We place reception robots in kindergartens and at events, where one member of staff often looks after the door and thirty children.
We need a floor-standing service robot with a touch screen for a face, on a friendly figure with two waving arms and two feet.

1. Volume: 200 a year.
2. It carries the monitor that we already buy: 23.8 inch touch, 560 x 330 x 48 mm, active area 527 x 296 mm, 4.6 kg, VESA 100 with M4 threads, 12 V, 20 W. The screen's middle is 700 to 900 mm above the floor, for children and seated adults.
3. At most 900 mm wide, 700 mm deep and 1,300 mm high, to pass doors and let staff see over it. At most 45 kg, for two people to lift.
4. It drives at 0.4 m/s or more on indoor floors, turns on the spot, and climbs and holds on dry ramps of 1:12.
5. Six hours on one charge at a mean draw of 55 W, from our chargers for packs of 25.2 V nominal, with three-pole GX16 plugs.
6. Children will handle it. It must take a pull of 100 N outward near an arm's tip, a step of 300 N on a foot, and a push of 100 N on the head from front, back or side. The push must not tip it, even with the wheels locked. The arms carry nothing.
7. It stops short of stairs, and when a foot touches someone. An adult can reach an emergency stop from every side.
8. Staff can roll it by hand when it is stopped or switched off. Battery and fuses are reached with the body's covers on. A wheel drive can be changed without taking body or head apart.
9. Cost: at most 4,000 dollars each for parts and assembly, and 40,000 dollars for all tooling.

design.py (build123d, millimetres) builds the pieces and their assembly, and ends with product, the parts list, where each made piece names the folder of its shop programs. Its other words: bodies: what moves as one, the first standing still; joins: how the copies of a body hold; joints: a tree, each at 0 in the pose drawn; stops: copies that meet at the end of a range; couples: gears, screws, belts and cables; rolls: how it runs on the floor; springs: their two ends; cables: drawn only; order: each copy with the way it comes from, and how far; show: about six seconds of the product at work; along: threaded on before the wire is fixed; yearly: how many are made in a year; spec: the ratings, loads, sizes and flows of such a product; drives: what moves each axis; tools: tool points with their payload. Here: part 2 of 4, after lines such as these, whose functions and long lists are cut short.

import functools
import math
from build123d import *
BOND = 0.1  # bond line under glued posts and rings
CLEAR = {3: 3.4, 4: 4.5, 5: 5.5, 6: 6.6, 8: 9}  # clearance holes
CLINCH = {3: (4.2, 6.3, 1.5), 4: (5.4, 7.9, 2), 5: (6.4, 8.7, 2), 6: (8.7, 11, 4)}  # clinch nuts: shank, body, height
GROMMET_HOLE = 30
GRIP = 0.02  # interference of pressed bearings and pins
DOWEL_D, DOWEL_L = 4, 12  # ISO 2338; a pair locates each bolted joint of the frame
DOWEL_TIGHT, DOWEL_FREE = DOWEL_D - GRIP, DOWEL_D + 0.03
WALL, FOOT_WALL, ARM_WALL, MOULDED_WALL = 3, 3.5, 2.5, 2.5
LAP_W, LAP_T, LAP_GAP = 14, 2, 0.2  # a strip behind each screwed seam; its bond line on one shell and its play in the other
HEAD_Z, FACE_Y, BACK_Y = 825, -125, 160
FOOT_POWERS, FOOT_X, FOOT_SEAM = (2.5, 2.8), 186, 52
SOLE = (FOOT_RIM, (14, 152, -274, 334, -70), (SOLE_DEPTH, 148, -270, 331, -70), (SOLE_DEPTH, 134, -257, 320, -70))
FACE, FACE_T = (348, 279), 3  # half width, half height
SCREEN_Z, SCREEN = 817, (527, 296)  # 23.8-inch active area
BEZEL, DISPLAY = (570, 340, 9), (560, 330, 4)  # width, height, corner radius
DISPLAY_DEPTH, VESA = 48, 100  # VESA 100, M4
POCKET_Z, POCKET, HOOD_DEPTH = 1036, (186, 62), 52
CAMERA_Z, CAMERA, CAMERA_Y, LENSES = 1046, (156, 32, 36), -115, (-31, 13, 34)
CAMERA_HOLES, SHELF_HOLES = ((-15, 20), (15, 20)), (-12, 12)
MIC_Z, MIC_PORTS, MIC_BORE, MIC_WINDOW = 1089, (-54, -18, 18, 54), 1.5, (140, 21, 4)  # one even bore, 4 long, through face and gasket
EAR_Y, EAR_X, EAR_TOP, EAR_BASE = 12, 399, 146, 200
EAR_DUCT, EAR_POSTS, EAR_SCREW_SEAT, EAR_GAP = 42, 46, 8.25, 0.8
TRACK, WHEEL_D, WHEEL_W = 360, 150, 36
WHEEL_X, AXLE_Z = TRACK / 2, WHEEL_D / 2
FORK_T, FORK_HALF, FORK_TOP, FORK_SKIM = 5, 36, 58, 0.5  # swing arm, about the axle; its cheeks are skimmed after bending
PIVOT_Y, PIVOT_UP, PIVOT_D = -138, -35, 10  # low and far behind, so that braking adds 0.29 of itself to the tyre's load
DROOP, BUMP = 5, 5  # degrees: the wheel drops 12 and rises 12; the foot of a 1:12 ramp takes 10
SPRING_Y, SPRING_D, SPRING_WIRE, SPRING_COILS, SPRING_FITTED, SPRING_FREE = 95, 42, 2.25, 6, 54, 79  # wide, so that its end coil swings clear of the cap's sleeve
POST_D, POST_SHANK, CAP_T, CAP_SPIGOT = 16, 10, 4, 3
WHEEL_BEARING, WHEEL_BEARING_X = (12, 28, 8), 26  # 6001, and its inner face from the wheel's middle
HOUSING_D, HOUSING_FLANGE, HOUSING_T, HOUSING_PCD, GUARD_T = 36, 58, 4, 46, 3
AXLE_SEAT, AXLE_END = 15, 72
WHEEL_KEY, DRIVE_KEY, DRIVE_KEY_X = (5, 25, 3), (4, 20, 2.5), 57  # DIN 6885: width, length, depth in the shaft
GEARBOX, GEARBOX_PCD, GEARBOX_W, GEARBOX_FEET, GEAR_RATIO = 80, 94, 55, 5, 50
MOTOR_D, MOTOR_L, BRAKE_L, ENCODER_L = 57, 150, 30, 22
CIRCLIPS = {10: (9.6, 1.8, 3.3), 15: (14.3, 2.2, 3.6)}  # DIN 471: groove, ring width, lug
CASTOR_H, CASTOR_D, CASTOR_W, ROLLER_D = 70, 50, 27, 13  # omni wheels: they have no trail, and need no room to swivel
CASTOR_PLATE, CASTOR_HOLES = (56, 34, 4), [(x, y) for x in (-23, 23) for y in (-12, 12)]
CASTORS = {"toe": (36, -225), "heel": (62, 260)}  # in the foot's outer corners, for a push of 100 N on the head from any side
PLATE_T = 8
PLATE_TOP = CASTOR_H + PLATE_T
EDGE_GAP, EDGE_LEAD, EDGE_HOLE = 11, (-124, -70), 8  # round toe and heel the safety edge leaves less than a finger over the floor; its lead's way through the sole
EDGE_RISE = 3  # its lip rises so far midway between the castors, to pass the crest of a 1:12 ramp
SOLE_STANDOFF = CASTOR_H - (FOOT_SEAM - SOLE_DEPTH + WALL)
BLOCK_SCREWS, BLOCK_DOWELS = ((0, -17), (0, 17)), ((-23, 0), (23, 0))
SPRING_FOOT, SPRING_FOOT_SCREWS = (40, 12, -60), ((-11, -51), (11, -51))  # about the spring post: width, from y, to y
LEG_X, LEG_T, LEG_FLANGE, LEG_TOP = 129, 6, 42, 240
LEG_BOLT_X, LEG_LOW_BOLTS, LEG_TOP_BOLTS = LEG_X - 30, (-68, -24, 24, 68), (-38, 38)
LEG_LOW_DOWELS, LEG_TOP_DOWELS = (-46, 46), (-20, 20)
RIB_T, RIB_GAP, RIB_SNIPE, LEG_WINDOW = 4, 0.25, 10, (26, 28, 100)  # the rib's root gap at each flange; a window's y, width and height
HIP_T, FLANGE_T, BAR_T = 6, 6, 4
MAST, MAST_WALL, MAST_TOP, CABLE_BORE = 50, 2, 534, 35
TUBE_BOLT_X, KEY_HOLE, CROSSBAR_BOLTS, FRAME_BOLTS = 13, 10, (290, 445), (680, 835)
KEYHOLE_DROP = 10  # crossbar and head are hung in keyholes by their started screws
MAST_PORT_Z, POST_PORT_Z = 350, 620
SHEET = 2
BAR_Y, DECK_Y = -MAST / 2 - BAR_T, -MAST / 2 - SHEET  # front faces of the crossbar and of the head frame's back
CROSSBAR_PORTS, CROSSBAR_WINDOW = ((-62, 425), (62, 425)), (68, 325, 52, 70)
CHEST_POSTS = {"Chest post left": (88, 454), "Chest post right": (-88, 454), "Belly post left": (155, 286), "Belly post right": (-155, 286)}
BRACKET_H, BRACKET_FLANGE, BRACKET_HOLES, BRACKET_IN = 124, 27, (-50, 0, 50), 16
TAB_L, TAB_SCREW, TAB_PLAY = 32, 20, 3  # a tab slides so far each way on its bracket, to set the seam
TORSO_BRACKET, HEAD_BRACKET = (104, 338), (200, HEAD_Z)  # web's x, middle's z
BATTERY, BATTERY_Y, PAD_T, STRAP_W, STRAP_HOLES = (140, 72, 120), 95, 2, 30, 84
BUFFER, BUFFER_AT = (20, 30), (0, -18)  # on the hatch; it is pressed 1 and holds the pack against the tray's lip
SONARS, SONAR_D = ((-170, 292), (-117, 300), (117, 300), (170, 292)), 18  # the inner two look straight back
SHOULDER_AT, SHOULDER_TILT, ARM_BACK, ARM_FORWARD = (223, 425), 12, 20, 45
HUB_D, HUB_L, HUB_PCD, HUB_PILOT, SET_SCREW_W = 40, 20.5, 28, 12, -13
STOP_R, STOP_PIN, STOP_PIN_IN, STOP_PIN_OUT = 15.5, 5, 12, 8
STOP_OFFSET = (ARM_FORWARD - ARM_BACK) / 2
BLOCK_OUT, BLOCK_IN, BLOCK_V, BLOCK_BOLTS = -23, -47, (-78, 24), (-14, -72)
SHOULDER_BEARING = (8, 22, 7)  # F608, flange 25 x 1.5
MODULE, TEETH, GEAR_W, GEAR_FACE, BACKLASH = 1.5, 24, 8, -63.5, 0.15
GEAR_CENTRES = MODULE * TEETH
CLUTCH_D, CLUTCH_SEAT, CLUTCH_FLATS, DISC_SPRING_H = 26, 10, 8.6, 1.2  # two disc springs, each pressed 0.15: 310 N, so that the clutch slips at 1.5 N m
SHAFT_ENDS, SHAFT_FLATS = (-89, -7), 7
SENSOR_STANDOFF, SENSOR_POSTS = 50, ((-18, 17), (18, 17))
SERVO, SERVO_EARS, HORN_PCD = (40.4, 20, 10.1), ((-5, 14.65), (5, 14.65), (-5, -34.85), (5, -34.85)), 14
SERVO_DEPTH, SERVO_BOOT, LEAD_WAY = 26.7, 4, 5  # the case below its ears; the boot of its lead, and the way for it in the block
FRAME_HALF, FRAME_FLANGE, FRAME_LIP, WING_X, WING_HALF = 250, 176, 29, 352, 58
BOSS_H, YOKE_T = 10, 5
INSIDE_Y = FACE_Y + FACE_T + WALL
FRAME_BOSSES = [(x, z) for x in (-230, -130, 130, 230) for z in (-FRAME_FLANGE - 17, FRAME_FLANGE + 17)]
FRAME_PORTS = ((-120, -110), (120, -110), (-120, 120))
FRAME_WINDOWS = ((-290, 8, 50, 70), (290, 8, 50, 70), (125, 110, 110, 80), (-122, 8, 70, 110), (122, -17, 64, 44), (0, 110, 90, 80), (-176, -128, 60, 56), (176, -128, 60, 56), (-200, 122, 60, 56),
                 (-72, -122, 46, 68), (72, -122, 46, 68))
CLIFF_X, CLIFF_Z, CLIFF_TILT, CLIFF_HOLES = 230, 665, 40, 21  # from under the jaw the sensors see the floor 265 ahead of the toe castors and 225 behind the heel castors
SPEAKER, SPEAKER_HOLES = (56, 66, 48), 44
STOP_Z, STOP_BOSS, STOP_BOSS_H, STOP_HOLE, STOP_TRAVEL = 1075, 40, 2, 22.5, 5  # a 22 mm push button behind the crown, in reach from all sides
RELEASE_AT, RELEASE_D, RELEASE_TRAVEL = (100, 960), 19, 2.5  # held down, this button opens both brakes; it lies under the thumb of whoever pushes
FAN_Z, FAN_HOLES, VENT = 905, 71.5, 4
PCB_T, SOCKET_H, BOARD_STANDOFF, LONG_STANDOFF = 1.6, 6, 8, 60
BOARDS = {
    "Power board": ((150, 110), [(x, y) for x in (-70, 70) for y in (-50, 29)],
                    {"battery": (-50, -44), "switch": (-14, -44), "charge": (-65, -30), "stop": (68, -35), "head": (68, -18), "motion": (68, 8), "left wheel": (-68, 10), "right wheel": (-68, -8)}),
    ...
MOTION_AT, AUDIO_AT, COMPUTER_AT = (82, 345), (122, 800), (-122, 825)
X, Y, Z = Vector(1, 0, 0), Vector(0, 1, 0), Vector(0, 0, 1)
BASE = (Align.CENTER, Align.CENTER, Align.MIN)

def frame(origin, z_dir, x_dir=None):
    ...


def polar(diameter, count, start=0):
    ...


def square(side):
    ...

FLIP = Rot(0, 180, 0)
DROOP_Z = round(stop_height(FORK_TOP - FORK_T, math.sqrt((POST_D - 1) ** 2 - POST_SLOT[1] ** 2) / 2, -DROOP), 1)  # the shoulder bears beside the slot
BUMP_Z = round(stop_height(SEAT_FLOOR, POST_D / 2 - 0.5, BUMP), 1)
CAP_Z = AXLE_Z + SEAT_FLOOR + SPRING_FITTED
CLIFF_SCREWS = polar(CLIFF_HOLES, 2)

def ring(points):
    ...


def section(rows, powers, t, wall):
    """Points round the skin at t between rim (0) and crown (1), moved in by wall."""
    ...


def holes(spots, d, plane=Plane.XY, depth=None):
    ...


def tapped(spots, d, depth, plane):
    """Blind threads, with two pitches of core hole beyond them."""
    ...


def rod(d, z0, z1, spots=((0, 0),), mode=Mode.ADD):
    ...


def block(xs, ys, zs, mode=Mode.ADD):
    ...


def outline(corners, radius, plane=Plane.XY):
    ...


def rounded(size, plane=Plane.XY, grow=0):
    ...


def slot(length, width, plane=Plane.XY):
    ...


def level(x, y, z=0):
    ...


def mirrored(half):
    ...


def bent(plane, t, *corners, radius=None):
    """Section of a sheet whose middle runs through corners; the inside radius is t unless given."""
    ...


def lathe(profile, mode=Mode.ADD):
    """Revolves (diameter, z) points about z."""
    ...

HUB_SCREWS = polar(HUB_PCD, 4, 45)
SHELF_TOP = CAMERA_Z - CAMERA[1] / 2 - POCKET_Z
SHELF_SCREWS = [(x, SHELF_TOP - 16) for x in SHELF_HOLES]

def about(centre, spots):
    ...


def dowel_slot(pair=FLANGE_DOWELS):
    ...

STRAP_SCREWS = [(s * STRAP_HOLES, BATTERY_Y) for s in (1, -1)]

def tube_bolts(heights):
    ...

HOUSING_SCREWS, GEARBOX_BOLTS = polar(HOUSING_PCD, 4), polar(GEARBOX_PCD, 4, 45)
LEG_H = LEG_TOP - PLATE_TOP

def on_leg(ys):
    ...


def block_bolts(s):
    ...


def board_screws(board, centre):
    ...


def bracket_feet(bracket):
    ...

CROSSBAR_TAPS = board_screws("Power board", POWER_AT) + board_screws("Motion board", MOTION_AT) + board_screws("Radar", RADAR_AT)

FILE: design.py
def make_crossbar():
    """Carries the shoulders, the boards and the shells; y is the product's height and z = 0 its back."""
    top, (x, z, *window) = 476, CROSSBAR_WINDOW
    with BuildPart() as bar:
        extrude(bent(Plane.YZ, BAR_T, (260, BAR_T / 2), (top, BAR_T / 2), (top, 28), radius=1.5 * BAR_T), 220, both=True)
        extrude(outline(mirrored([(168, 272), (214, 326), (214, 352), (198, 430), (140, 460), (140, top + 5)]), 0), 30, both=True, mode=Mode.INTERSECT)
        fillet(bar.edges().filter_by(Axis.Z).filter_by_position(Axis.Y, 0, 465), 8)
        holes(tube_bolts(CROSSBAR_BOLTS), CLINCH[5][0])
        holes(bracket_feet(TORSO_BRACKET), CLINCH[4][0])
        holes(block_bolts(1) + block_bolts(-1), CLEAR[5])
        holes(CHEST_POSTS.values(), CLEAR[4])
        holes(CROSSBAR_TAPS, 3)
        for s in (1, -1):
            extrude(rounded((*window, 12), level(s * x, z)), BAR_T, mode=Mode.SUBTRACT)
        holes(CROSSBAR_PORTS, GROMMET_HOLE)
        extrude(slot(GROMMET_HOLE + 10 + KEYHOLE_DROP, GROMMET_HOLE + 10, Plane((0, MAST_PORT_Z - KEYHOLE_DROP / 2, 0), Y, Z)), BAR_T, mode=Mode.SUBTRACT)
    return bar.part


BRACKET_DEPTH = BACK_Y - WALL + MAST / 2
TAB_SCREWS = [(BRACKET_DEPTH - TAB_SCREW, z) for z in BRACKET_HOLES[::2]]


def make_shell_bracket():
    """Reaches from the frame toward a rear shell's flat back; x = 0 is the web's outer face, y = 0 its foot."""
    mid = SHEET / 2
    with BuildPart() as bracket:
        extrude(bent(Plane.XY, SHEET, (BRACKET_FLANGE - SHEET, mid), (-mid, mid), (-mid, BRACKET_DEPTH - 2 * SHEET - TAB_PLAY - 1)), BRACKET_H / 2, both=True)
        extrude(rounded((BRACKET_DEPTH - 60, BRACKET_H - 50, 15), Plane((0, BRACKET_DEPTH / 2, 0), Y, X)), 5, both=True, mode=Mode.SUBTRACT)
        holes([(BRACKET_IN - SHEET, z) for z in BRACKET_HOLES[::2]], CLEAR[4], Plane.XZ, 5)
        holes(TAB_SCREWS, CLINCH[4][0], Plane.YZ)
    return bracket.part


def make_bracket_tab():
    """Takes the rear shell's screws. Its slots are set with a depth gauge from the front shell's rim to the rear shell's own depth."""
    mid = SHEET / 2
    with BuildPart() as tab:
        extrude(bent(Plane.XY, SHEET, (mid, BRACKET_DEPTH - TAB_L), (mid, BRACKET_DEPTH - mid), (-BRACKET_FLANGE, BRACKET_DEPTH - mid)), BRACKET_H / 2, both=True)
        for y, z in TAB_SCREWS:
            extrude(slot(CLEAR[4] + 2 * TAB_PLAY, CLEAR[4], Plane((0, y, z), Y, X)), SHEET, mode=Mode.SUBTRACT)
        holes([(-BRACKET_IN, z) for z in BRACKET_HOLES], CLINCH[4][0], Plane.XZ.offset(-BRACKET_DEPTH), 5)
    return tab.part


def make_battery_strap():
    """A hoop that stays in place; the pack slides through it from the hatch."""
    mid, side, tip = SHEET / 2, BATTERY[0] / 2 + PAD_T + SHEET / 2, STRAP_HOLES + 9
    with BuildPart() as strap:
        extrude(bent(Plane.XZ, SHEET, *mirrored([(tip, mid), (side, mid), (side, BATTERY[2] + PAD_T + mid)])), STRAP_W / 2, both=True)
        holes([(x, 0) for x, _ in STRAP_SCREWS], CLEAR[4])
    return strap.part


def make_battery_tray():
    mid, side = SHEET / 2, BATTERY[1] / 2 + SHEET / 2
    with BuildPart() as tray:
        extrude(bent(Plane.YZ, SHEET, (-side, 30), (-side, mid), (side, mid)), 50, both=True)
        extrude(rounded((2 * STRAP_HOLES + 18, STRAP_W, 4)), SHEET)
        holes([(x, 0) for x, _ in STRAP_SCREWS], CLEAR[4])
    return tray.part


def about_screen(spots):
    return [(x, z - SCREEN_Z) for x, z in spots]


FRAME_NUTS = about_screen(board_screws("Computer", COMPUTER_AT) + board_screws("Audio board", AUDIO_AT) + mirrored(about((CLIFF_X, CLIFF_Z), CLIFF_SCREWS)))


def make_head_frame():
    """A pan behind the display, with lips for the front shell and wings for the speakers; z = 0 is its back, y = 0 the screen's middle."""
    mid, lip = SHEET / 2, -MAST / 2 - INSIDE_Y - BOSS_H - SHEET / 2
    side, up = FRAME_FLANGE - mid, HEAD_Z - SCREEN_Z
    with BuildPart() as pan:
        extrude(bent(Plane.YZ, SHEET, *mirrored([(FRAME_FLANGE + FRAME_LIP, lip), (side, lip), (side, mid)])), FRAME_HALF, both=True)
        block((-108, 108), (-300, 300), (lip - 12, lip + 5), Mode.SUBTRACT)  # room for the sensor hood
        extrude(bent(Plane.XZ.offset(-up), SHEET, *mirrored([(WING_X - mid, -72), (WING_X - mid, mid)])), WING_HALF, both=True)
        for x, y, width, height in FRAME_WINDOWS:
            extrude(rounded((width, height, 12), level(x, y)), SHEET, mode=Mode.SUBTRACT)
        holes(FRAME_PORTS, GROMMET_HOLE)
        holes(FRAME_BOSSES + square(VESA), CLEAR[4])
        holes(about_screen(tube_bolts(FRAME_BOLTS)), CLEAR[5])
        holes(about_screen(bracket_feet(HEAD_BRACKET)), CLINCH[4][0])
        holes(FRAME_NUTS, CLINCH[3][0])
        wing = Plane((0, up, -MAST / 2 - EAR_Y), Z, X)
        holes([(0, 0)], EAR_DUCT - 4, wing)
        holes([(0, -EAR_POSTS), (0, EAR_POSTS)], CLINCH[4][0], wing)
        holes(square(SPEAKER_HOLES), CLEAR[3], wing)
    return pan.part


SHELF_DEPTH = FACE_Y + FACE_T + HOOD_DEPTH - 3 - CAMERA_Y


def make_camera_bracket():
    """A shelf under the camera with a bright apron in front; y = 0 is the apron's face, z = 0 the shelf's top."""
    mid = SHEET / 2
    with BuildPart() as bracket:
        extrude(bent(Plane.YZ, SHEET, (mid, -20), (mid, -mid), (SHELF_DEPTH - mid, -mid), (SHELF_DEPTH - mid, -22)), 27, both=True)
        for s in (1, -1):
            block((s * 16, s * 30), (-1, 3), (-25, -9), Mode.SUBTRACT)
        holes(CAMERA_HOLES, CLEAR[3])
        holes([(x, y - SHELF_TOP) for x, y in SHELF_SCREWS], CLINCH[3][0], Plane.XZ.offset(-SHELF_DEPTH), 5)
    return bracket.part


# Turned and milled pieces; profiles are (diameter, z)

JOURNAL, BEARING_OD, BEARING_W = WHEEL_BEARING
AXLE_GROOVE, CENTRE_DEPTH = WHEEL_W / 2, 2.6
AXLE_SHOULDER = WHEEL_BEARING_X - 0.2  # play for the fork's bending tolerance, so that the bearings aren't pinched
AXLE_OUTER = [(JOURNAL - 1, AXLE_END), (JOURNAL, AXLE_END - 0.5), (JOURNAL, AXLE_SHOULDER), (AXLE_SEAT - 0.6, AXLE_SHOULDER), (AXLE_SEAT, AXLE_SHOULDER - 0.3),
              (AXLE_SEAT, -WHEEL_W / 2), (19, -WHEEL_W / 2), (19, -WHEEL_W / 2 - 3)]
AXLE_INNER = [(AXLE_SEAT, -WHEEL_W / 2 - 3), (AXLE_SEAT, -AXLE_SHOULDER), (JOURNAL, -AXLE_SHOULDER), (JOURNAL, 0.5 - FORK_HALF), (JOURNAL - 1, -FORK_HALF)]
KEYWAYS = ((WHEEL_KEY, 0, AXLE_SEAT), (DRIVE_KEY, DRIVE_KEY_X, JOURNAL))


def centre_hole(z, outward):
    return [(0, z - outward * CENTRE_DEPTH), (2 * CENTRE_DEPTH * math.tan(math.pi / 6), z)]


def groove(d, z):
    """DIN 471 groove from z upward."""
    with BuildPart() as cutter:
        lathe([(CIRCLIPS[d][0], z), (d + 1, z), (d + 1, z + 1.1), (CIRCLIPS[d][0], z + 1.1)])
    return cutter.part


def make_axle():
    with BuildPart() as axle:
        lathe([*centre_hole(AXLE_END, 1), *AXLE_OUTER, *AXLE_INNER, *centre_hole(-FORK_HALF, -1)[::-1]])
        add(groove(AXLE_SEAT, AXLE_GROOVE), mode=Mode.SUBTRACT)
        for (width, length, depth), z, d in KEYWAYS:
            extrude(slot(length, width, Plane((0, d / 2 - depth, z), Z, Y)), depth + 1, mode=Mode.SUBTRACT)
    return axle.part


HOUSING_MOUTH, HOUSING_FLOOR = WHEEL_BEARING_X - GUARD_T, WHEEL_BEARING_X + BEARING_W
SPIGOT_D = HOUSING_D - 0.04
HOUSING_OUTSIDE = [(SPIGOT_D - 1, HOUSING_MOUTH), (SPIGOT_D, HOUSING_MOUTH + 0.5), (SPIGOT_D, FORK_HALF), (HOUSING_FLANGE, FORK_HALF), (HOUSING_FLANGE, FORK_HALF + HOUSING_T)]
HOUSING_INSIDE = [(BEARING_OD + 1, HOUSING_MOUTH), (BEARING_OD, HOUSING_MOUTH + 0.5), (BEARING_OD, HOUSING_FLOOR), (24, HOUSING_FLOOR), (24, FORK_HALF + HOUSING_T)]


def make_bearing_housing():
    with BuildPart() as housing:
        lathe(HOUSING_OUTSIDE + HOUSING_INSIDE[::-1])
        with Locations(*[(x, y, FORK_HALF + HOUSING_T) for x, y in HOUSING_SCREWS]):
            CounterSinkHole(CLEAR[4] / 2, 4.5, counter_sink_angle=90)
    return housing.part


GUARD_OUTSIDE = [(BEARING_OD - 0.8, GUARD_T), (BEARING_OD + 0.1, GUARD_T - 0.45), (BEARING_OD + 0.1, 0)]
GUARD_INSIDE = [(24, GUARD_T), (24, GUARD_T - 1), (AXLE_SEAT + 0.6, GUARD_T - 1), (AXLE_SEAT + 0.6, 0)]


def make_hair_guard():
    with BuildPart() as guard:
        lathe(GUARD_OUTSIDE + GUARD_INSIDE[::-1])
    return guard.part


PIN_END, PIN_D = FORK_HALF + 3.5, PIVOT_D - 0.04
PIN = [(PIN_D - 1, PIN_END), (PIN_D, PIN_END - 0.5), (PIN_D, 0.5 - PIN_END), (PIN_D - 1, -PIN_END)]
PIN_GROOVES = (FORK_HALF + 0.4, -FORK_HALF - 1.5)


def make_pivot_pin():
    with BuildPart() as pin:
        lathe([(0, PIN_END), *PIN, (0, -PIN_END)])
        add([groove(PIVOT_D, z) for z in PIN_GROOVES], mode=Mode.SUBTRACT)
    return pin.part


PIVOT_H, PIVOT_FLANGE, PIVOT_DOWEL = CASTOR_H - AXLE_Z - PIVOT_UP, (50, 8), 8
PIVOT_BLOCK = (2 * (FORK_HALF + FORK_SKIM - FORK_T) - 2.8, 22, PIVOT_H + 11)


def make_pivot_block():
    """Hangs under the foot plate by its face z = 0; its screws go in from below."""
    with BuildPart() as pivot:
        Box(*PIVOT_BLOCK, align=BASE)
        Box(PIVOT_BLOCK[0], *PIVOT_FLANGE, align=BASE)
        holes([(0, PIVOT_H)], PIVOT_D + 2, Plane.YZ)
        chamfer(pivot.edges().filter_by(GeomType.CIRCLE), 0.4)
        holes(BLOCK_SCREWS, CLEAR[5])
        holes(BLOCK_DOWELS[:1], DOWEL_FREE, depth=PIVOT_DOWEL)
        extrude(dowel_slot(BLOCK_DOWELS), PIVOT_DOWEL, mode=Mode.SUBTRACT)
    return pivot.part


POST_H, POST_TAP = CAP_Z - CASTOR_H, 14
POST = [(POST_SHANK - 1, POST_H), (POST_SHANK, POST_H - 0.5), (POST_SHANK, DROOP_Z - CASTOR_H), (POST_D - 1, DROOP_Z - CASTOR_H), (POST_D, DROOP_Z - CASTOR_H - 0.5), (POST_D, 0)]


def make_spring_post():
    with BuildPart() as post:
        lathe([(0, POST_H), *POST, (0, 0)])
        tapped([(0, 0)], 6, POST_TAP, Plane.XY)
        tapped([(0, 0)], 6, POST_TAP, level(0, 0, POST_H))
    return post.part


CAP_PILOT = SPRING_D - 2 * SPRING_WIRE - 0.6
CAP_OUTSIDE = [(POST_D - 1, BUMP_Z - CAP_Z), (POST_D, BUMP_Z - CAP_Z + 0.5), (POST_D, -CAP_SPIGOT), (CAP_PILOT - 2, -CAP_SPIGOT), (CAP_PILOT, 0), (SPRING_D + 2, 0), (SPRING_D + 2, CAP_T)]
CAP_BORE = POST_SHANK + 0.2


def make_spring_cap():
    with BuildPart() as cap:
        lathe([*CAP_OUTSIDE, (CLEAR[6], CAP_T), (CLEAR[6], 0), (CAP_BORE, 0), (CAP_BORE, BUMP_Z - CAP_Z)])
    return cap.part


def make_spring():
    with BuildPart() as spring:
        rod(SPRING_D, 0, SPRING_FITTED)
        holes([(0, 0)], SPRING_D - 2 * SPRING_WIRE)
    return spring.part


SHAFT_D, RACE_D, RACE_FLANGE = SHOULDER_BEARING[0], 11.5, 1.5
WASHER_W = GEAR_FACE - GEAR_W
NUT_W = WASHER_W - SHEET - 2 * DISC_SPRING_H
SHAFT_OUTER = [(SHAFT_D - 1, SHAFT_ENDS[1]), (SHAFT_D, SHAFT_ENDS[1] - 0.5), (SHAFT_D, BLOCK_IN - RACE_FLANGE), (RACE_D, BLOCK_IN - RACE_FLANGE), (RACE_D, GEAR_FACE + 3), (CLUTCH_D, GEAR_FACE + 3)]
SHAFT_INNER = [(CLUTCH_SEAT - 2, SHAFT_ENDS[0]), (CLUTCH_SEAT, SHAFT_ENDS[0] + 1), (CLUTCH_SEAT, GEAR_FACE), (CLUTCH_D, GEAR_FACE), (CLUTCH_D, GEAR_FACE + 3)]
MAGNET = (6, 2.5)  # magnetised across its diameter
FLATS = ((CLUTCH_FLATS, SHAFT_ENDS[0] - 1, WASHER_W + 0.5), (SHAFT_FLATS, SHAFT_ENDS[1] + 1, SET_SCREW_W - 4))  # across, from the end, to


def make_shoulder_shaft():
    with BuildPart() as shaft:
        lathe([*centre_hole(SHAFT_ENDS[1], 1), *SHAFT_OUTER, *SHAFT_INNER[-2::-1], (0, SHAFT_ENDS[0])])
        rod(MAGNET[0] + 0.1, SHAFT_ENDS[0], SHAFT_ENDS[0] + MAGNET[1], mode=Mode.SUBTRACT)
        for across, end, root in FLATS:
            for s in (1, -1):
                block((s * across / 2, s * 8), (-6, 6), (end, root), Mode.SUBTRACT)
    return shaft.part


HOLDER_D, HOLDER_L = 8, 5
HOLDER = [(MAGNET[0] - 0.6, 0.2 - MAGNET[1]), (MAGNET[0], 0.5 - MAGNET[1]), (MAGNET[0], 0), (HOLDER_D, 0), (HOLDER_D, HOLDER_L)]


def make_magnet_holder():
    """Brass: it keeps the magnet off the steel shaft, which would short its field."""
    with BuildPart() as holder:
        lathe([(0, HOLDER[0][1]), *HOLDER, (0, HOLDER_L)])
        rod(MAGNET[0] + 0.1, HOLDER_L - MAGNET[1], HOLDER_L, mode=Mode.SUBTRACT)
    return holder.part


HUB_BORE = SHAFT_D + 0.02
HUB_INNER = [(RACE_D, -HUB_L - 1), (RACE_D, -HUB_L), (HUB_D - 1, -HUB_L), (HUB_D, 0.5 - HUB_L), (HUB_D, 0)]
HUB_OUTER = [(HUB_PILOT - 1.2, 2), (HUB_PILOT - 0.2, 1.5), (HUB_PILOT - 0.2, 0), (HUB_D, 0)]
STOP_HOLES = [polar(2 * STOP_R, 1, s * (STOP_OFFSET - 90))[0] for s in (1, -1)]
HUB_TAP = 9


def make_arm_hub():
    """Has a pin hole and a set screw's thread for either arm; it is fitted with its pin below the axis."""
    with BuildPart() as hub:
        lathe([(0, -HUB_L - 1), *HUB_INNER, *HUB_OUTER[-2::-1], (0, 2)])
        holes([(0, 0)], HUB_BORE)
        tapped(HUB_SCREWS, 4, HUB_TAP, Plane.XY)
        holes(STOP_HOLES, STOP_PIN - GRIP, level(0, 0, -HUB_L), STOP_PIN_IN)
        holes([(0, SET_SCREW_W)], 5, Plane.YZ)
    return hub.part


STOP_MIDDLE = 270  # below the axis, on the side where the arm hangs, so that the pin takes a pull off the outboard bearing


def stop_slot():
    with BuildSketch() as sketch:
        half = (ARM_FORWARD + ARM_BACK) / 2 - math.degrees(0.2 / STOP_R)
        with BuildLine(mode=Mode.PRIVATE) as arc:
            CenterArc((0, 0), STOP_R, STOP_MIDDLE - half, 2 * half)
        SlotArc(arc.line.edge(), STOP_PIN + 0.4)
    return sketch.sketch


STOP_DEPTH = 7
SERVO_WINDOW = (SERVO[1] + 2, SERVO[0] + 2, 2.5)
SERVO_V = -GEAR_CENTRES + SERVO[2] - SERVO[0] / 2
SERVO_SCREWS = [(x, v - GEAR_CENTRES) for x, v in SERVO_EARS]


def lead_notch():
    """Passes the boot of the servo's lead at the window's lower end."""
    return slot(2 * LEAD_WAY, LEAD_WAY, Plane((0, SERVO_V - SERVO_WINDOW[1] / 2, 0), Y, Z))


def make_shoulder_block():
    with BuildPart() as part:
        block((-MAST / 2, MAST / 2), BLOCK_V, (BLOCK_IN, BLOCK_OUT))
        holes([(0, 0)], SHOULDER_BEARING[1] - GRIP)
        chamfer(part.edges().filter_by(GeomType.CIRCLE), 0.3)
        extrude(rounded(SERVO_WINDOW, level(0, SERVO_V)), BLOCK_IN, mode=Mode.SUBTRACT)
        extrude(lead_notch(), BLOCK_IN, mode=Mode.SUBTRACT)
        block((-LEAD_WAY / 2, LEAD_WAY / 2), (BLOCK_V[0], SERVO_V), (BLOCK_OUT - LEAD_WAY, BLOCK_OUT), Mode.SUBTRACT)
        extrude(Pos(0, 0, BLOCK_OUT) * stop_slot(), STOP_DEPTH, dir=-Z, mode=Mode.SUBTRACT)
        tapped(SERVO_SCREWS + list(SENSOR_POSTS), 3, 7, level(0, 0, BLOCK_IN))
        for s in (1, -1):
            tapped([(v, (BLOCK_IN + BLOCK_OUT) / 2) for v in BLOCK_BOLTS], 5, 10, Plane.YZ.offset(s * MAST / 2))
    return part.part


def gear_outline():
    """Involute teeth of 20 degrees, the first on +x."""
    pitch = MODULE * TEETH / 2
    base, tip, root = pitch * math.cos(math.radians(20)), pitch + MODULE, pitch - 1.25 * MODULE
    involute = lambda r: math.tan(a := math.acos(base / r)) - a
    half = lambda r: (math.pi * MODULE / 2 - BACKLASH) / (2 * pitch) + involute(pitch) - involute(r)
    point = lambda r, a: (r * math.cos(a), r * math.sin(a))
    radii = [base + (tip - base) * (k / 4) ** 1.5 for k in range(5)]
    step, foot = math.tau / TEETH, half(base) + 0.6 / root
    with BuildSketch() as sketch:
        with BuildLine():
            for a in (k * step for k in range(TEETH)):
                for s in (1, -1):
                    Spline(*[point(r, a + s * half(r)) for r in radii])
                    TangentArc(point(base, a + s * half(base)), point(root, a + s * foot), tangent=point(-1, a + s * half(base)))
                ThreePointArc(point(tip, a - half(tip)), point(tip, a), point(tip, a + half(tip)))
                ThreePointArc(point(root, a + foot), point(root, a + step / 2), point(root, a + step - foot))
        make_face()
    return sketch.sketch


CLUTCH_BORE, PINION_BORE = CLUTCH_SEAT + 0.1, 7
HORN_SCREWS = polar(HORN_PCD, 2)


def make_clutch_gear():
    with BuildPart() as gear:
        extrude(gear_outline(), GEAR_W, dir=Z)
        holes([(0, 0)], CLUTCH_BORE)
    return gear.part


def make_servo_gear():
    with BuildPart() as gear:
        extrude(gear_outline(), GEAR_W, dir=Z)
        holes([(0, 0)], PINION_BORE)
        holes(HORN_SCREWS, CLEAR[3])
    return gear.part


def make_board(name):
    (width, height), spots, _ = BOARDS[name]
    with BuildPart() as board:
        if name == "Key board":
            rod(width, 0, PCB_T)
        else:
            extrude(rounded((width, height, 3)), PCB_T)
        if spots:
            holes(spots, 3.2)
        if name == "Microphone board":
            holes([(x, 0) for x in MIC_PORTS], 0.5)
    return board.part




def make_screw(name):
    """ISO 4762 cap, ISO 7380 button, ISO 10642 countersunk or ISO 4026 set screw, such as "ISO7380 M4x8"."""
    norm, size = name.split(" M")
    d, length = map(int, size.split("x"))
    tip = [(0, -length), (0.78 * d, -length), (d, min(0.12 * d, 0.6) - length)]
    cap, button = {3: 5.5, 4: 7, 5: 8.5, 6: 10, 8: 13}[d], {3: 5.7, 4: 7.6, 5: 9.5, 6: 10.5, 8: 14}[d]
    head, key = {"ISO4762": ([(d, 0), (cap, 0), (cap, 0.9 * d), (0.9 * cap, d)], 0.78),
                 "ISO7380": ([(d, 0), (button, 0), (button, 0.08 * d), (0.9 * button, 0.22 * d), (0.68 * button, 0.43 * d), (0.75 * d, 0.55 * d)], 0.6),
                 "ISO10642": ([(d, -0.62 * d), (2.24 * d, 0)], 0.6), "ISO4026": ([(d, 0)], 0.5)}[norm]
    with BuildPart() as screw:
        lathe([*tip, *head, (0, head[-1][1])])
        extrude(outline(polar(key * d * 1.15, 6), 0, level(0, 0, head[-1][1])), 0.45 * d, dir=-Z, mode=Mode.SUBTRACT)
    return screw.part


def make_lock_nut(d):
    flats, body, high = {4: (7, 3.2, 5), 8: (13, 6.8, 9.2), 10: (16, 8.4, 11.4)}[d]
    with BuildPart() as nut:
        extrude(outline(polar(flats / math.cos(math.pi / 6), 6), 0), body)
        lathe([(0, body), (0.94 * flats, body), (0.8 * flats, high), (0, high)])
        holes([(0, 0)], d)
    return nut.part


def make_clinch_nut(d):
    shank, body, high = CLINCH[d]
    with BuildPart() as nut:
        lathe([(d, -0.9), (shank, -0.9), (shank, 0), (body, 0), (body, high), (d, high)])
    return nut.part


def make_ring(bore, outside, z0, z1):
    with BuildPart() as part:
        lathe([(bore, z0), (outside, z0), (outside, z1), (bore, z1)])
    return part.part


def make_pin(d, length, edge):
    with BuildPart() as pin:
        rod(d, 0, length)
        chamfer(pin.edges().filter_by(GeomType.CIRCLE), edge)
    return pin.part


STANDOFFS = {"Board standoff": (3, BOARD_STANDOFF, 6), "Sensor standoff": (3, SENSOR_STANDOFF, 6), "Sole standoff": (4, SOLE_STANDOFF, 8),
             "Long standoff": (3, LONG_STANDOFF, 6), "Display standoff": (4, DECK_Y - YOKE_T - FACE_Y - DISPLAY_DEPTH, 8)}  # thread, length, stud


def make_standoff(d, length, stud):
    with BuildPart() as standoff:
        extrude(outline(polar({3: 5.5, 4: 7}[d] / math.cos(math.pi / 6), 6), 0), length)
        rod(d, -stud, 0)
        rod(d, length - 2 * d, length, mode=Mode.SUBTRACT)
    return standoff.part


def make_circlip(d):
    seat, width, lug = CIRCLIPS[d]
    with BuildPart() as clip:
        rod(seat + 1.6 * width, 0, 1, [(0, 0.2 * width)])
        block((-4.4, 4.4), (-seat / 2 - 0.8 * lug, -0.3 * seat), (0, 1))
        block((-1.2, 1.2), (-d, 0), (0, 1), Mode.SUBTRACT)
        holes([(0, 0)], seat)
        holes([(s * 2.8, -seat / 2 - 0.4 * lug) for s in (1, -1)], 1.5)
    return clip.part


def make_key(width, length, depth):
    """Driven into the axle's keyway."""
    with BuildPart() as key:
        extrude(slot(length + GRIP, width + GRIP), width)
    return key.part


def make_pivot_bush():
    with BuildPart() as bush:
        lathe([(10, 1), (18, 1), (18, 0), (12, 0), (12, -8.2), (11.4, -9), (10, -9)])
    return bush.part


def make_shoulder_bearing_outer():
    with BuildPart() as race:
        lathe([(12.6, RACE_FLANGE), (25, RACE_FLANGE), (25, 0), (22, 0), (22, -5.2), (21.4, -5.5), (12.6, -5.5)])
    return race.part


def make_disc_spring():
    with BuildPart() as disc:
        lathe([(18.6, 0), (20, 0), (20, 0.8), (11.8, DISC_SPRING_H), (10.2, DISC_SPRING_H), (10.2, DISC_SPRING_H - 0.8)])
    return disc.part


def make_grommet(sheet):
    with BuildPart() as grommet:
        lathe([(24, 2.2), (33, 2.2), (35, 0), (GROMMET_HOLE, 0), (GROMMET_HOLE, -sheet), (34, -sheet), (31, -sheet - 2.2), (24, -sheet - 2.2)])
    return grommet.part


SADDLE_Z = 5.5  # the middle of its loop


def make_cable_saddle():
    """An adhesive base with its tie; cables run along y."""
    with BuildPart() as saddle:
        extrude(rounded((19, 19, 2)), 1.5)
        extrude(rounded((16, 10, 3), Plane.XZ.shift_origin((0, 0, SADDLE_Z))), 2, both=True)
        extrude(rounded((14, 8, 2), Plane.XZ.shift_origin((0, 0, SADDLE_Z))), 2, both=True, mode=Mode.SUBTRACT)
    return saddle.part


def make_battery_buffer():
    with BuildPart() as buffer:
        rod(BUFFER[0], 0, BUFFER[1])
        rod(4, 0, 8, mode=Mode.SUBTRACT)
    return buffer.part


CASTOR_AXLE = CASTOR_D / 2 - CASTOR_H

def make_castor_fork():
    """Plate, cheeks and riveted axle with its spacers; z = 0 is the plate's top."""
    inside, root = CASTOR_W / 2 + 1, CASTOR_PLATE[1] / 2
    with BuildPart() as fork:
        extrude(outline(mirrored([(root, -SHEET), (6, CASTOR_AXLE - 7)]), 0, Plane.YZ), inside + SHEET, both=True)
        block((-inside, inside), (-root, root), (-CASTOR_H, 0), Mode.SUBTRACT)
        extrude(rounded(CASTOR_PLATE), -SHEET)
        holes(CASTOR_HOLES, CLEAR[4])
        with Locations(frame((0, 0, CASTOR_AXLE), X, Y)):
            Cylinder(4, 2 * inside)
            for s in (1, -1):
                rod(11, s * (CASTOR_W / 2 + 0.2), s * (inside + SHEET + 1.5))
    return fork.part


def make_castor_wheel():
    """A hub with two rows of four barrel rollers, which let it run sideways; they are drawn as one with it"""
    reach, row = (CASTOR_D - ROLLER_D) / 2, (CASTOR_W - ROLLER_D) / 2
    end, half = polar(CASTOR_D, 1, 23)[0]
    with BuildPart() as roller:
        with BuildSketch():
            with BuildLine():
                ThreePointArc((end, -half), (CASTOR_D / 2, 0), (end, half))
                Polyline((end, half), (reach + 1.5, half), (reach + 1.5, half + 2), (reach, half + 2), (reach, -half - 2), (reach + 1.5, -half - 2), (reach + 1.5, -half), (end, -half))
            make_face()
        revolve(axis=Axis((reach, 0, 0), Y))
    seats = [Pos(0, 0, row * (-1) ** k) * Rot(0, 0, 45 * k) for k in range(8)]
    with BuildPart() as wheel:
        rod(CASTOR_D - 3, -CASTOR_W / 2, CASTOR_W / 2)
        with Locations(*seats):
            block((reach - ROLLER_D / 2 - 0.5, CASTOR_D), (-half - 0.4, half + 0.4), (0.2 - row, row - 0.2), Mode.SUBTRACT)
            add(roller.part)
        holes([(0, 0)], 8.2)
    return wheel.part


def make_safety_edge():
    """A pressure-sensitive rubber profile round the sole's underside, drawn solid; in the sole's frame."""
    (_, toe), (_, heel) = CASTORS.values()

    def gap(y):
        return EDGE_GAP + EDGE_RISE * max(0, math.sin(math.pi * (y - toe) / (heel - toe))) ** 2

    seat = [section(SOLE, FOOT_POWERS, k / 16, -BOND) for k in range(11, 16)]
    lip = [[Vector(p.X, p.Y, FOOT_SEAM - gap(p.Y)) for p in points] for points in (seat[-1], seat[1])]
    rings = [ring(points) for points in (*seat, *lip, seat[0])]
    with BuildPart() as edge:
        add(Solid(Shell([Face.make_surface_from_curves(a.edge(), b.edge()) for a, b in zip(rings, rings[1:])])))
    return edge.part


def make_lap(rows, powers, wall, span=None):
    """A strip bonded inside a shell's rim; its free half locates the other shell and closes the seam from behind."""
    t = LAP_W / 2 / (4 * rows[1][0])

    def barrel(inset):
        stations = ((t, -LAP_W / 2), (0, 0), (t, LAP_W / 2))
        return Solid.make_loft([ring([Vector(p.X, p.Y, z) for p in section(rows, powers, at, inset)]) for at, z in stations], ruled=True)

    with BuildPart() as strip:
        add(barrel(wall + LAP_GAP))
        add(barrel(wall + LAP_GAP + LAP_T), mode=Mode.SUBTRACT)
        if span:
            block(*span, (-LAP_W, LAP_W), Mode.INTERSECT)
    return strip.part


def mirrored_z(half):
    return [*half, *[(d, -z) for d, z in half[::-1]]]


RIM_D = WHEEL_D - 28


def make_wheel_rim():
    with BuildPart() as rim:
        lathe(mirrored_z([(AXLE_SEAT, WHEEL_W / 2), (34, WHEEL_W / 2), (36, 3), (RIM_D - 10, 3), (RIM_D - 8, WHEEL_W / 2), (RIM_D, WHEEL_W / 2)]))
        holes(polar(76, 6), 24)
        block((-WHEEL_KEY[0] / 2, WHEEL_KEY[0] / 2), (0, AXLE_SEAT / 2 + 2.3), (-WHEEL_W, WHEEL_W), Mode.SUBTRACT)
    return rim.part


def make_wheel_tyre():
    with BuildPart() as tyre:
        lathe(mirrored_z([(RIM_D, WHEEL_W / 2), (WHEEL_D, WHEEL_W / 2)]))
        fillet(tyre.edges().filter_by(GeomType.CIRCLE).group_by(SortBy.RADIUS)[-1], 7)
    return tyre.part


GEARBOX_IN = FORK_HALF + GEARBOX_FEET
GEARBOX_OUT, MOTOR_AXIS = GEARBOX_IN + GEARBOX_W, GEARBOX_IN + GEARBOX_W / 2


def make_gearbox_case():
    """About the axle, z outward; the motor stands off its -x side."""
    with BuildPart() as case:
        extrude(rounded((GEARBOX, GEARBOX, 6), level(0, 0, GEARBOX_IN)), GEARBOX_W)
        rod(12, FORK_HALF, GEARBOX_IN, GEARBOX_BOLTS)
        holes(GEARBOX_BOLTS, CLEAR[5])
        rod(70, GEARBOX_IN + 8, GEARBOX_OUT - 8, mode=Mode.SUBTRACT)
        holes([(0, 0)], 25.1)
        holes([(0, MOTOR_AXIS)], 16, Plane.YZ.offset(-GEARBOX / 2), 10)
    return case.part


def make_gearbox_output():
    """The hollow shaft with its crown wheel and the shoulders that locate it in the case."""
    low, high = GEARBOX_IN + 8.05, GEARBOX_OUT - 8.05
    with BuildPart() as output:
        lathe([(JOURNAL, GEARBOX_IN + 1), (25, GEARBOX_IN + 1), (25, low), (31, low), (31, MOTOR_AXIS + 8), (44, MOTOR_AXIS + 8), (46, MOTOR_AXIS + 4), (66, MOTOR_AXIS + 5.5),
               (66, MOTOR_AXIS + 14), (31, MOTOR_AXIS + 14), (31, high), (25, high), (25, GEARBOX_OUT), (JOURNAL, GEARBOX_OUT)])
        block((-DRIVE_KEY[0] / 2, DRIVE_KEY[0] / 2), (0, JOURNAL / 2 + 1.8), (0, GEARBOX_OUT), Mode.SUBTRACT)
    return output.part


ENCODER_AT = MOTOR_L - ENCODER_L
BRAKE_AT = ENCODER_AT - BRAKE_L


def make_motor_stator():
    """Housing, windings, the brake's coil and springs, and the cap over the Hall sensors and the encoder."""
    with BuildPart() as stator:
        lathe([(8.1, 0), (MOTOR_D - 1, 0), (MOTOR_D - 1, 8), (MOTOR_D, 8), (MOTOR_D, BRAKE_AT), (46, BRAKE_AT), (46, MOTOR_L - 2), (42, MOTOR_L), (0, MOTOR_L), (0, MOTOR_L - 2),
               (42, MOTOR_L - 2), (42, ENCODER_AT), (8.1, ENCODER_AT), (8.1, BRAKE_AT - 8), (29, BRAKE_AT - 8), (29, 10), (8.1, 10)])
        rod(38, BRAKE_AT + 2, BRAKE_AT + 6, mode=Mode.SUBTRACT)
    return stator.part


def make_motor_rotor():
    """Pinion, magnets, brake disc and encoder disc."""
    with BuildPart() as rotor:
        lathe([(0, -17), (7, -17), (10, -7), (8, -7), (8, 16), (28, 16), (28, BRAKE_AT - 14), (8, BRAKE_AT - 14), (8, ENCODER_AT + 8), (34, ENCODER_AT + 8), (34, ENCODER_AT + 9), (0, ENCODER_AT + 9)])
        rod(36, BRAKE_AT + 2.1, BRAKE_AT + 5.9)
    return rotor.part


HORN_TOP = BLOCK_IN - GEAR_FACE
SERVO_OUTLET = frame((0, SERVO[2] - SERVO[0], SERVO_BOOT - SERVO_DEPTH), -Y, X)


def make_servo_case():
    """The ears' underside lies on z = 0, the output on z."""
    length, width, axis = SERVO
    with BuildPart() as case:
        extrude(rounded((width, length, 1), level(0, axis - length / 2, -SERVO_DEPTH)), SERVO_DEPTH + 10)
        with Locations(SERVO_OUTLET):
            Cylinder(SERVO_BOOT / 2, SERVO_BOOT, align=BASE)
        extrude(rounded((width, 54.5, 1.6), level(0, axis - length / 2)), 2.5)
        holes(SERVO_EARS, CLEAR[3])
        rod(13, 10, 11.6)
        rod(6, 4, 11.6, mode=Mode.SUBTRACT)
    return case.part


def make_servo_output():
    """The 25-tooth spline with its aluminium disc horn."""
    with BuildPart() as output:
        lathe([(0, 4.1), (5.9, 4.1), (5.9, 11.8), (9, 11.8), (9, 12.5), (20, 12.5), (20, HORN_TOP), (5.5, HORN_TOP), (5.5, HORN_TOP + 2), (0, HORN_TOP + 2)])
        holes(HORN_SCREWS, 3)
    return output.part


def make_battery():
    with BuildPart() as pack:
        Box(*BATTERY, align=BASE)
        fillet(pack.edges(), 5)
    return pack.part


def make_display():
    """An open-frame touch monitor; z = 0 is its glass."""
    with BuildPart() as display:
        extrude(rounded(DISPLAY), -18)
        extrude(rounded((330, 200, 12)), -DISPLAY_DEPTH)
        extrude(rounded((*SCREEN, 0), grow=1.5), -3, mode=Mode.SUBTRACT)
        holes(square(VESA), 4, level(0, 0, -DISPLAY_DEPTH), 10)
    return display.part


def make_screen():
    with BuildPart() as screen:
        Box(*SCREEN, 3, align=BASE)
    return screen.part


CAMERA_SCREWS = [(x, -y) for x, y in CAMERA_HOLES]


def make_depth_camera():
    with BuildPart() as camera:
        extrude(slot(*CAMERA[:2]), -CAMERA[2])
        rod(8, -2, 0, [(x, 0) for x in LENSES], Mode.SUBTRACT)
        holes(CAMERA_SCREWS, 3, Plane.XZ.offset(CAMERA[1] / 2), 6)
    return camera.part


def make_speaker_box():
    with BuildPart() as box:
        extrude(rounded((*SPEAKER[:2], 5)), -SPEAKER[2])
        lathe([(0, 0), (38, 0), (38, -2), (14, -10), (0, -7)], Mode.SUBTRACT)
        holes(square(SPEAKER_HOLES), 3, depth=6)
    return box.part


def make_fan_frame():
    with BuildPart() as fan:
        extrude(rounded((80, 80, 3.5)), 4)
        extrude(rounded((80, 80, 3.5), level(0, 0, 21)), 4)
        rod(79.6, 0, 25)
        holes([(0, 0)], 76.4)
        rod(35, 0, 3)
        block((-39, 39), (-2, 2), (0, 3))
        block((-2, 2), (-39, 39), (0, 3))
        rod(3, 3, 15)
        holes(square(FAN_HOLES), 4.3)
    return fan.part


def make_fan_rotor():
    with BuildPart() as rotor:
        with PolarLocations(26, 7), Locations(Location((0, 0, 14), (40, 0, 0))):
            Box(24, 24, 1.2)
        Cylinder(37, 25, align=BASE, mode=Mode.INTERSECT)
        rod(35, 3.1, 24.5)
        rod(3.1, 3, 15.1, mode=Mode.SUBTRACT)
    return rotor.part


def make_computer():
    """The board with its heat sink and its row of sockets."""
    with BuildPart() as computer:
        add(make_board("Computer"))
        block((-25, 25), (-15, 35), (PCB_T, 5))
        for k in range(8):
            block((-25 + 6.9 * k, -23.3 + 6.9 * k), (-15, 35), (5, 22))
        for x in (-28, -9, 10, 28):
            block((x - 7.5, x + 7.5), (-73, -57), (PCB_T, 13))
        block((42, 50), (-40, 10), (PCB_T, 9))
        block((-30, 30), (63, 70), (PCB_T, 8))
    return computer.part


def make_antenna():
    with BuildPart() as antenna:
        extrude(rounded((15, 60, 2)), 1)
    return antenna.part


def make_cliff_sensor():
    with BuildPart() as sensor:
        extrude(rounded((28, 11, 2)), 2)
        block((-7, 7), (-5.5, 5.5), (2, 11))
        rod(5, 11, 12, [(-3.5, 0), (3.5, 0)])
        holes(polar(CLIFF_HOLES, 2), 3.2)
    return sensor.part


def make_radar():
    """The board with its antenna chip and its socket."""
    with BuildPart() as radar:
        add(make_board("Radar"))
        extrude(rounded((15, 15, 0.5), level(0, 0, PCB_T)), 1)
        extrude(rounded((14, 4.5, 0.5), level(*BOARDS["Radar"][2]["lead"], PCB_T)), SOCKET_H)
    return radar.part


def make_sonar():
    with BuildPart() as sonar:
        lathe([(0, -18), (SONAR_D - 1, -18), (SONAR_D, -16), (SONAR_D, 0), (22, 0), (20, 1.5), (15, 1.5), (15, 1), (0, 1)])
        for s in (1, -1):
            extrude(outline([(s * 8, -FOOT_WALL - 0.3), (s * 9.6, -FOOT_WALL - 0.3), (s * 8, -14)], 0, Plane.XZ), 2, both=True)  # sprung wings
    return sonar.part


def make_stop_body():
    with BuildPart() as body:
        lathe([(0, -20), (22, -20), (22, 0), (29.5, 0), (29.5, 11), (20.2, 11), (20.2, 7 - STOP_TRAVEL), (0, 7 - STOP_TRAVEL)])
    return body.part


def make_stop_head():
    with BuildPart() as head:
        lathe([(0, 7), (20, 7), (20, 20), (36, 20), (40, 24), (40, 33), (32, 38), (0, 39)])
    return head.part


def make_stop_contacts():
    with BuildPart() as contacts:
        extrude(rounded((29.5, 29.5, 2), level(0, 0, -20)), -6)
        block((-10, 10), (-19, 19), (-47, -26))
    return contacts.part


RELEASE_HEAD, RELEASE_BUTTON, RELEASE_THREAD, RELEASE_DEPTH, RELEASE_NUT = (22, 2), 14.5, 16, 30, (-2, -5)
RELEASE_TABS, RELEASE_TAB_L = (-4.75, 0, 4.75), 7


def make_release_body():
    with BuildPart() as body:
        rod(RELEASE_HEAD[0], 0, RELEASE_HEAD[1])
        chamfer(body.edges().sort_by(Axis.Z)[-1], 0.8)
        rod(RELEASE_D, -RELEASE_THREAD, 0)
        rod(RELEASE_D - 2, -RELEASE_DEPTH, 0)
        for x in RELEASE_TABS:
            block((x - 0.25, x + 0.25), (-1.4, 1.4), (-RELEASE_DEPTH - RELEASE_TAB_L, -RELEASE_DEPTH))
        holes([(0, 2 - RELEASE_DEPTH - RELEASE_TAB_L)], 1.2, Plane.YZ)
        rod(RELEASE_BUTTON + 0.2, -0.6 - RELEASE_TRAVEL, RELEASE_HEAD[1], mode=Mode.SUBTRACT)
    return body.part


def make_release_button():
    with BuildPart() as button:
        rod(RELEASE_BUTTON, -0.5, RELEASE_HEAD[1] + 0.3)
        fillet(button.edges().sort_by(Axis.Z)[-1], 0.25)
    return button.part


def make_release_nut():
    with BuildPart() as nut:
        with BuildSketch(level(0, 0, RELEASE_NUT[0])):
            RegularPolygon(RELEASE_HEAD[0] / 2, 6, major_radius=False)
            Circle(RELEASE_D / 2 + 0.04, mode=Mode.SUBTRACT)
        extrude(amount=RELEASE_NUT[1] - RELEASE_NUT[0])
    return nut.part


def make_switch_body():
    with BuildPart() as body:
        lathe([(0, -17), (22, -17), (22.7, -14), (22.7, 0), (26, 0), (25, 2.2), (20, 2.2), (20, -8), (0, -8)])
        for s in (1, -1):
            extrude(outline([(s * 10.5, -SHEET), (s * 12.1, -SHEET), (s * 10.5, -14)], 0, Plane.XZ), 2.5, both=True)  # sprung wings
        for y in (-3.5, 3.5):
            block((-3.15, 3.15), (y - 0.4, y + 0.4), (-25, -17))
    return body.part


def make_switch_rocker():
    with BuildPart() as rocker:
        Sphere(9.95, arc_size1=-35, arc_size2=25, rotation=(10, 0, 0))
    return rocker.part


def make_charge_socket():
    with BuildPart() as socket:
        lathe([(0, -7.5), (16, -7.5), (16, -2.5), (19, -2.5), (19, 0), (16, 0), (16, 11.5), (13.2, 11.5), (13.2, 1), (0, 1)])
        rod(2, -12, 8, polar(7.6, 3, 30))
    return socket.part


def make_charge_socket_nut():
    with BuildPart() as nut:
        extrude(outline(polar(18 / math.cos(math.pi / 6), 6), 0), 2)
        holes([(0, 0)], 16)
    return nut.part


# Assembly. Each function places its pieces and gives the steps that put them together.

PLACES, BODIES, JOINS, JOINTS, STOPS, COUPLES, SPRINGS, DRIVES, WHEELS, TOOLS, BOARD_AT = {}, {"frame": []}, [], [], [], [], [], [], [], [], {}
HERE, CENTRE = Location(), ((0, 0),)
# Screws that turn or shake and have no lock nut (castors, pivot blocks, spring feet, swing arms, gearboxes, servo horns and the hubs' set screws) are set with thread locker.
# The four screws through each arm's shell into its hub have a dry nylon patch instead, as liquid locker cracks ABS.
# "glue" is methacrylate on shells, laps and posts, retaining compound on turned pieces, and double-sided tape on face, bezel, window, bow, gasket, pads, boards, antennas, safety edges and saddles


def xyz(vector):
    return [round(v, 4) for v in Vector(vector)]


def spot_on(at, *point):
    return (at * Pos(*point)).position


def way_of(at, way=Z):
    return spot_on(at, *way) - at.position


def place(piece, at, body="frame"):
    PLACES.setdefault(piece, []).append(at)
    BODIES.setdefault(body, []).append(copy := f"{piece}-{len(PLACES[piece])}")
    return copy


def put(copies, way=None, travel=30):
    return {"put": list(copies)} | ({"from": xyz(Vector(way).normalized()), "travel": travel} if way is not None else {})


def fit(piece, at, spots=CENTRE, body="frame", way=Z, travel=30, join=None):
    """Copies at spots on a place; they come in along way, as that place sees it. join: (copy, how)."""
    copies = [place(piece, at * Pos(*spot), body) for spot in spots]
    JOINS.extend([copy, *join] for copy in copies if join)
    return put(copies, way and way_of(at, way), travel)


def screws(piece, at, spots=CENTRE, body="frame"):
    return fit(piece, at, spots, body, travel=int(piece.split("x")[-1]) + 2)


def under(at, z=0):
    """The same spots, worked from the other side of a face at height z."""
    return lambda spots: (at * Pos(0, 0, z) * FLIP, [(-x, y) for x, y in spots])


def first(step):
    return step["put"][0]


def group(name, steps, way=None, travel=30, **more):
    return [{"group": name, "steps": steps}, put([f"@{name}"], way, travel) | more]


def joint(name, on, at, axis, kind="hinge", **more):
    JOINTS.append({"name": name, "type": kind, "on": on, "moves": name, "at": xyz(at), "axis": xyz(axis), **more})


def dowels(into, at, spots):
    """Pressed into a copy from above; at lies level with their lower ends."""
    return fit("Dowel pin", at, spots, travel=DOWEL_L + 6, join=(into, "press"))


def mount_board(name, key, at, standoff="Board standoff"):
    """A board on brass standoffs; at lies on the sheet that carries it."""
    spots = BOARDS[name][1]
    BOARD_AT[key] = board = at * Pos(0, 0, STANDOFFS[standoff][1])
    return [fit(standoff, at, spots, travel=10), fit(name, board), screws("Button screw M3x6", board * Pos(0, 0, PCB_T), spots)]


def drive_frame(s):
    return frame((s * WHEEL_X, 0, AXLE_Z), s * X, -Y)


def motor_frame(s):
    return drive_frame(s) * frame((-GEARBOX / 2, 0, MOTOR_AXIS), -X, Z)


def key_frame(at, keyway):
    (_, _, depth), z, d = keyway
    return at * frame((0, d / 2 - depth, z), Y, Z)


def wheel_drive(side, s):
    at, swing, wheel, rotor = drive_frame(s), f"{side} suspension", f"{side} wheel", f"{side} motor"
    fork = place("Swing arm", Pos(at.position) * Rot(0, 0, 180), swing)
    rim, tyre, axle = (place(name, at, wheel) for name in ("Wheel rim", "Wheel tyre", "Axle"))
    steps = [put([fork]), put([rim, tyre], -Z, 130),
             *group(f"{side} axle", [put([axle]), fit("Wheel key", key_frame(at, KEYWAYS[0]), body=wheel, join=(axle, "press"))], -s * X, 120),
             fit("Axle circlip", at * Pos(0, 0, AXLE_GROOVE), body=wheel, travel=60, join=(axle, "snap"))]
    for face, seat in (("inner", at * FLIP), ("outer", at)):
        housing, race = place("Bearing housing", seat, swing), seat * Pos(0, 0, WHEEL_BEARING_X)
        rings = place("Wheel bearing outer", race, swing), place("Wheel bearing inner", race, wheel)
        JOINS.extend([[rings[0], housing, "press"], [rings[1], axle, "press"]])  # transition fits, H7 and k5
        guard = fit("Hair guard", seat * Pos(0, 0, HOUSING_MOUTH), body=swing, way=-Z, join=(housing, "press"))
        steps += [*group(f"{side} {face} housing", [put([housing]), put(rings, way_of(seat, -Z)), guard], way_of(seat), 60),
                  screws("Countersunk screw M4x8", seat * Pos(0, 0, FORK_HALF + HOUSING_T), HOUSING_SCREWS, swing)]
    steps.append(fit("Drive key", key_frame(at, KEYWAYS[1]), body=wheel, travel=10, join=(axle, "press")))
    case, output = place("Gearbox case", at, swing), place("Gearbox output", at, wheel)
    stator, pinion = place("Motor stator", motor_frame(s), swing), place("Motor rotor", motor_frame(s), rotor)
    steps += [put([case, output, stator, pinion], s * X, 50), screws("Cap screw M5x65", at * Pos(0, 0, GEARBOX_OUT), GEARBOX_BOLTS, swing)]
    joint(swing, "frame", at.position + Vector(0, -PIVOT_Y, PIVOT_UP), -X, range=[-DROOP, BUMP])
    joint(wheel, swing, at.position, X)
    joint(rotor, swing, motor_frame(s).position, Y)
    COUPLES.append({"follows": rotor, "drive": wheel, "ratio": s * GEAR_RATIO, "between": [pinion, output], "unit": True})
    DRIVES.append({"joint": wheel, "by": [stator, pinion], "rated": 7, "peak": 14, "speed": 360, "brake": True})
    WHEELS.append([wheel, tyre])
    return steps, fork


def castor(name, x, y):
    at = Pos(x, y, CASTOR_H)
    axle = at * frame((0, 0, CASTOR_AXLE), math.copysign(1, x) * X, Y)
    unit = place("Castor fork", at), place("Castor wheel", axle, f"{name} castor")
    joint(f"{name} castor", "frame", axle.position, X)
    WHEELS.append([f"{name} castor", unit[1]])
    return [put(unit, -Z), screws("Button screw M4x10", *under(at, -SHEET)(CASTOR_HOLES))]


def suspension(side, s, plate):
    """Drive, pivot and spring are one unit, which goes up through the foot plate and is held from below by four screws."""
    swing, top = f"{side} suspension", Pos(s * WHEEL_X, -SPRING_Y, 0)
    hanger, pivot = Pos(s * WHEEL_X, -PIVOT_Y, CASTOR_H), frame((s * WHEEL_X, -PIVOT_Y, AXLE_Z + PIVOT_UP), s * X, Y)
    carrier = place("Pivot block", hanger * FLIP)
    bushes = [fit("Pivot bush", seat * Pos(0, 0, PIVOT_BLOCK[0] / 2), join=(carrier, "press")) for seat in (pivot, pivot * FLIP)]
    post = fit("Spring post", top, [(0, 0, CASTOR_H)], way=-Z, travel=90)
    drive, fork = wheel_drive(side, s)
    pin = fit("Pivot pin", pivot, body=swing, way=-Z, travel=85)
    clips = [fit("Pin circlip", seat * Pos(0, 0, PIN_GROOVES[0]), body=swing, travel=8, join=(first(pin), "snap")) for seat in (pivot, pivot * FLIP)]
    spring, cap = fit("Wheel spring", top, [(0, 0, CAP_Z - SPRING_FITTED)], travel=65), fit("Spring cap", top, [(0, 0, CAP_Z)], travel=45)
    SPRINGS.append({"copy": first(spring), "from": [swing, xyz(spot_on(top, 0, 0, CAP_Z - SPRING_FITTED))], "to": ["frame", xyz(spot_on(top, 0, 0, CAP_Z))]})
    STOPS.extend({"joint": swing, "at": angle, "between": [fork, first(stop)]} for angle, stop in ((-DROOP, post), (BUMP, cap)))
    unit = [*drive, *group(f"{side} pivot", [put([carrier]), *bushes], Z, 50), pin, *clips, post, spring, cap, screws("Cap screw M6x12", top * Pos(0, 0, CAP_Z + CAP_T)),
            fit("Spring foot", top, [(0, 0, CASTOR_H - PLATE_T)], way=-Z), screws("Cap screw M6x20", *under(top, CASTOR_H - PLATE_T)(CENTRE))]
    return [dowels(plate, hanger * Pos(0, 0, -DOWEL_L / 2), BLOCK_DOWELS), *group(f"{side} drive", unit, -Z, 140),
            screws("Cap screw M5x16", *under(hanger, -PIVOT_FLANGE[1])(BLOCK_SCREWS)), screws("Cap screw M5x16", *under(top, CASTOR_H - PLATE_T)(SPRING_FOOT_SCREWS))]


def leg(side, s, plate):
    at = Pos(s * LEG_X, 0, PLATE_TOP) * Rot(0, 0, 90 - 90 * s)
    channel, low = place("Leg", at), on_leg(LEG_LOW_BOLTS)
    rib = fit("Leg rib", at * frame((0, -RIB_T / 2, LEG_H / 2), Y, Z), way=-Y, travel=40, join=(channel, "weld"))
    steps = [put([channel]), rib, fit("Clinch nut M6", at * Pos(0, 0, LEG_T), low, join=(channel, "press")),
             fit("Clinch nut M6", *under(at, LEG_H - LEG_T)(on_leg(LEG_TOP_BOLTS)), join=(channel, "press")), dowels(channel, at * Pos(0, 0, LEG_H - LEG_T), on_leg(LEG_TOP_DOWELS)),
             fit("Cable saddle", frame((s * LEG_SADDLE[0], -RIB_T / 2, LEG_SADDLE[1]), -Y, X), join=(first(rib), "glue"))]
    return [dowels(plate, at * Pos(0, 0, -DOWEL_L / 2), on_leg(LEG_LOW_DOWELS)), *group(f"{side} leg", steps, Z), screws("Cap screw M6x20", *under(at, -PLATE_T)(low))]


def posts_on(shell, posts, at):
    """Posts, each with its insert, on the plane of at. They are screwed to the frame first, which so is their jig when the shell is bonded on."""
    steps = []
    for name, spot in posts:
        post = place(name, seat := at * Pos(*spot))
        JOINS.append([post, shell, "glue"])
        steps += group(post.lower(), [put([post]), fit("Insert M4", seat * FLIP, join=(post, "press"))], way_of(at))  # knurled, and set with heat
    return steps


FOOT_SADDLE, LEG_SADDLE = (196, 216), (102, 160)  # under the foot plate: x, y; on the leg's rib: x, z
BRACKET_SADDLE, HEAD_SADDLE = (110, TORSO_BRACKET[1] + 50), (90, HEAD_Z - 50)  # on the brackets' webs: y, z
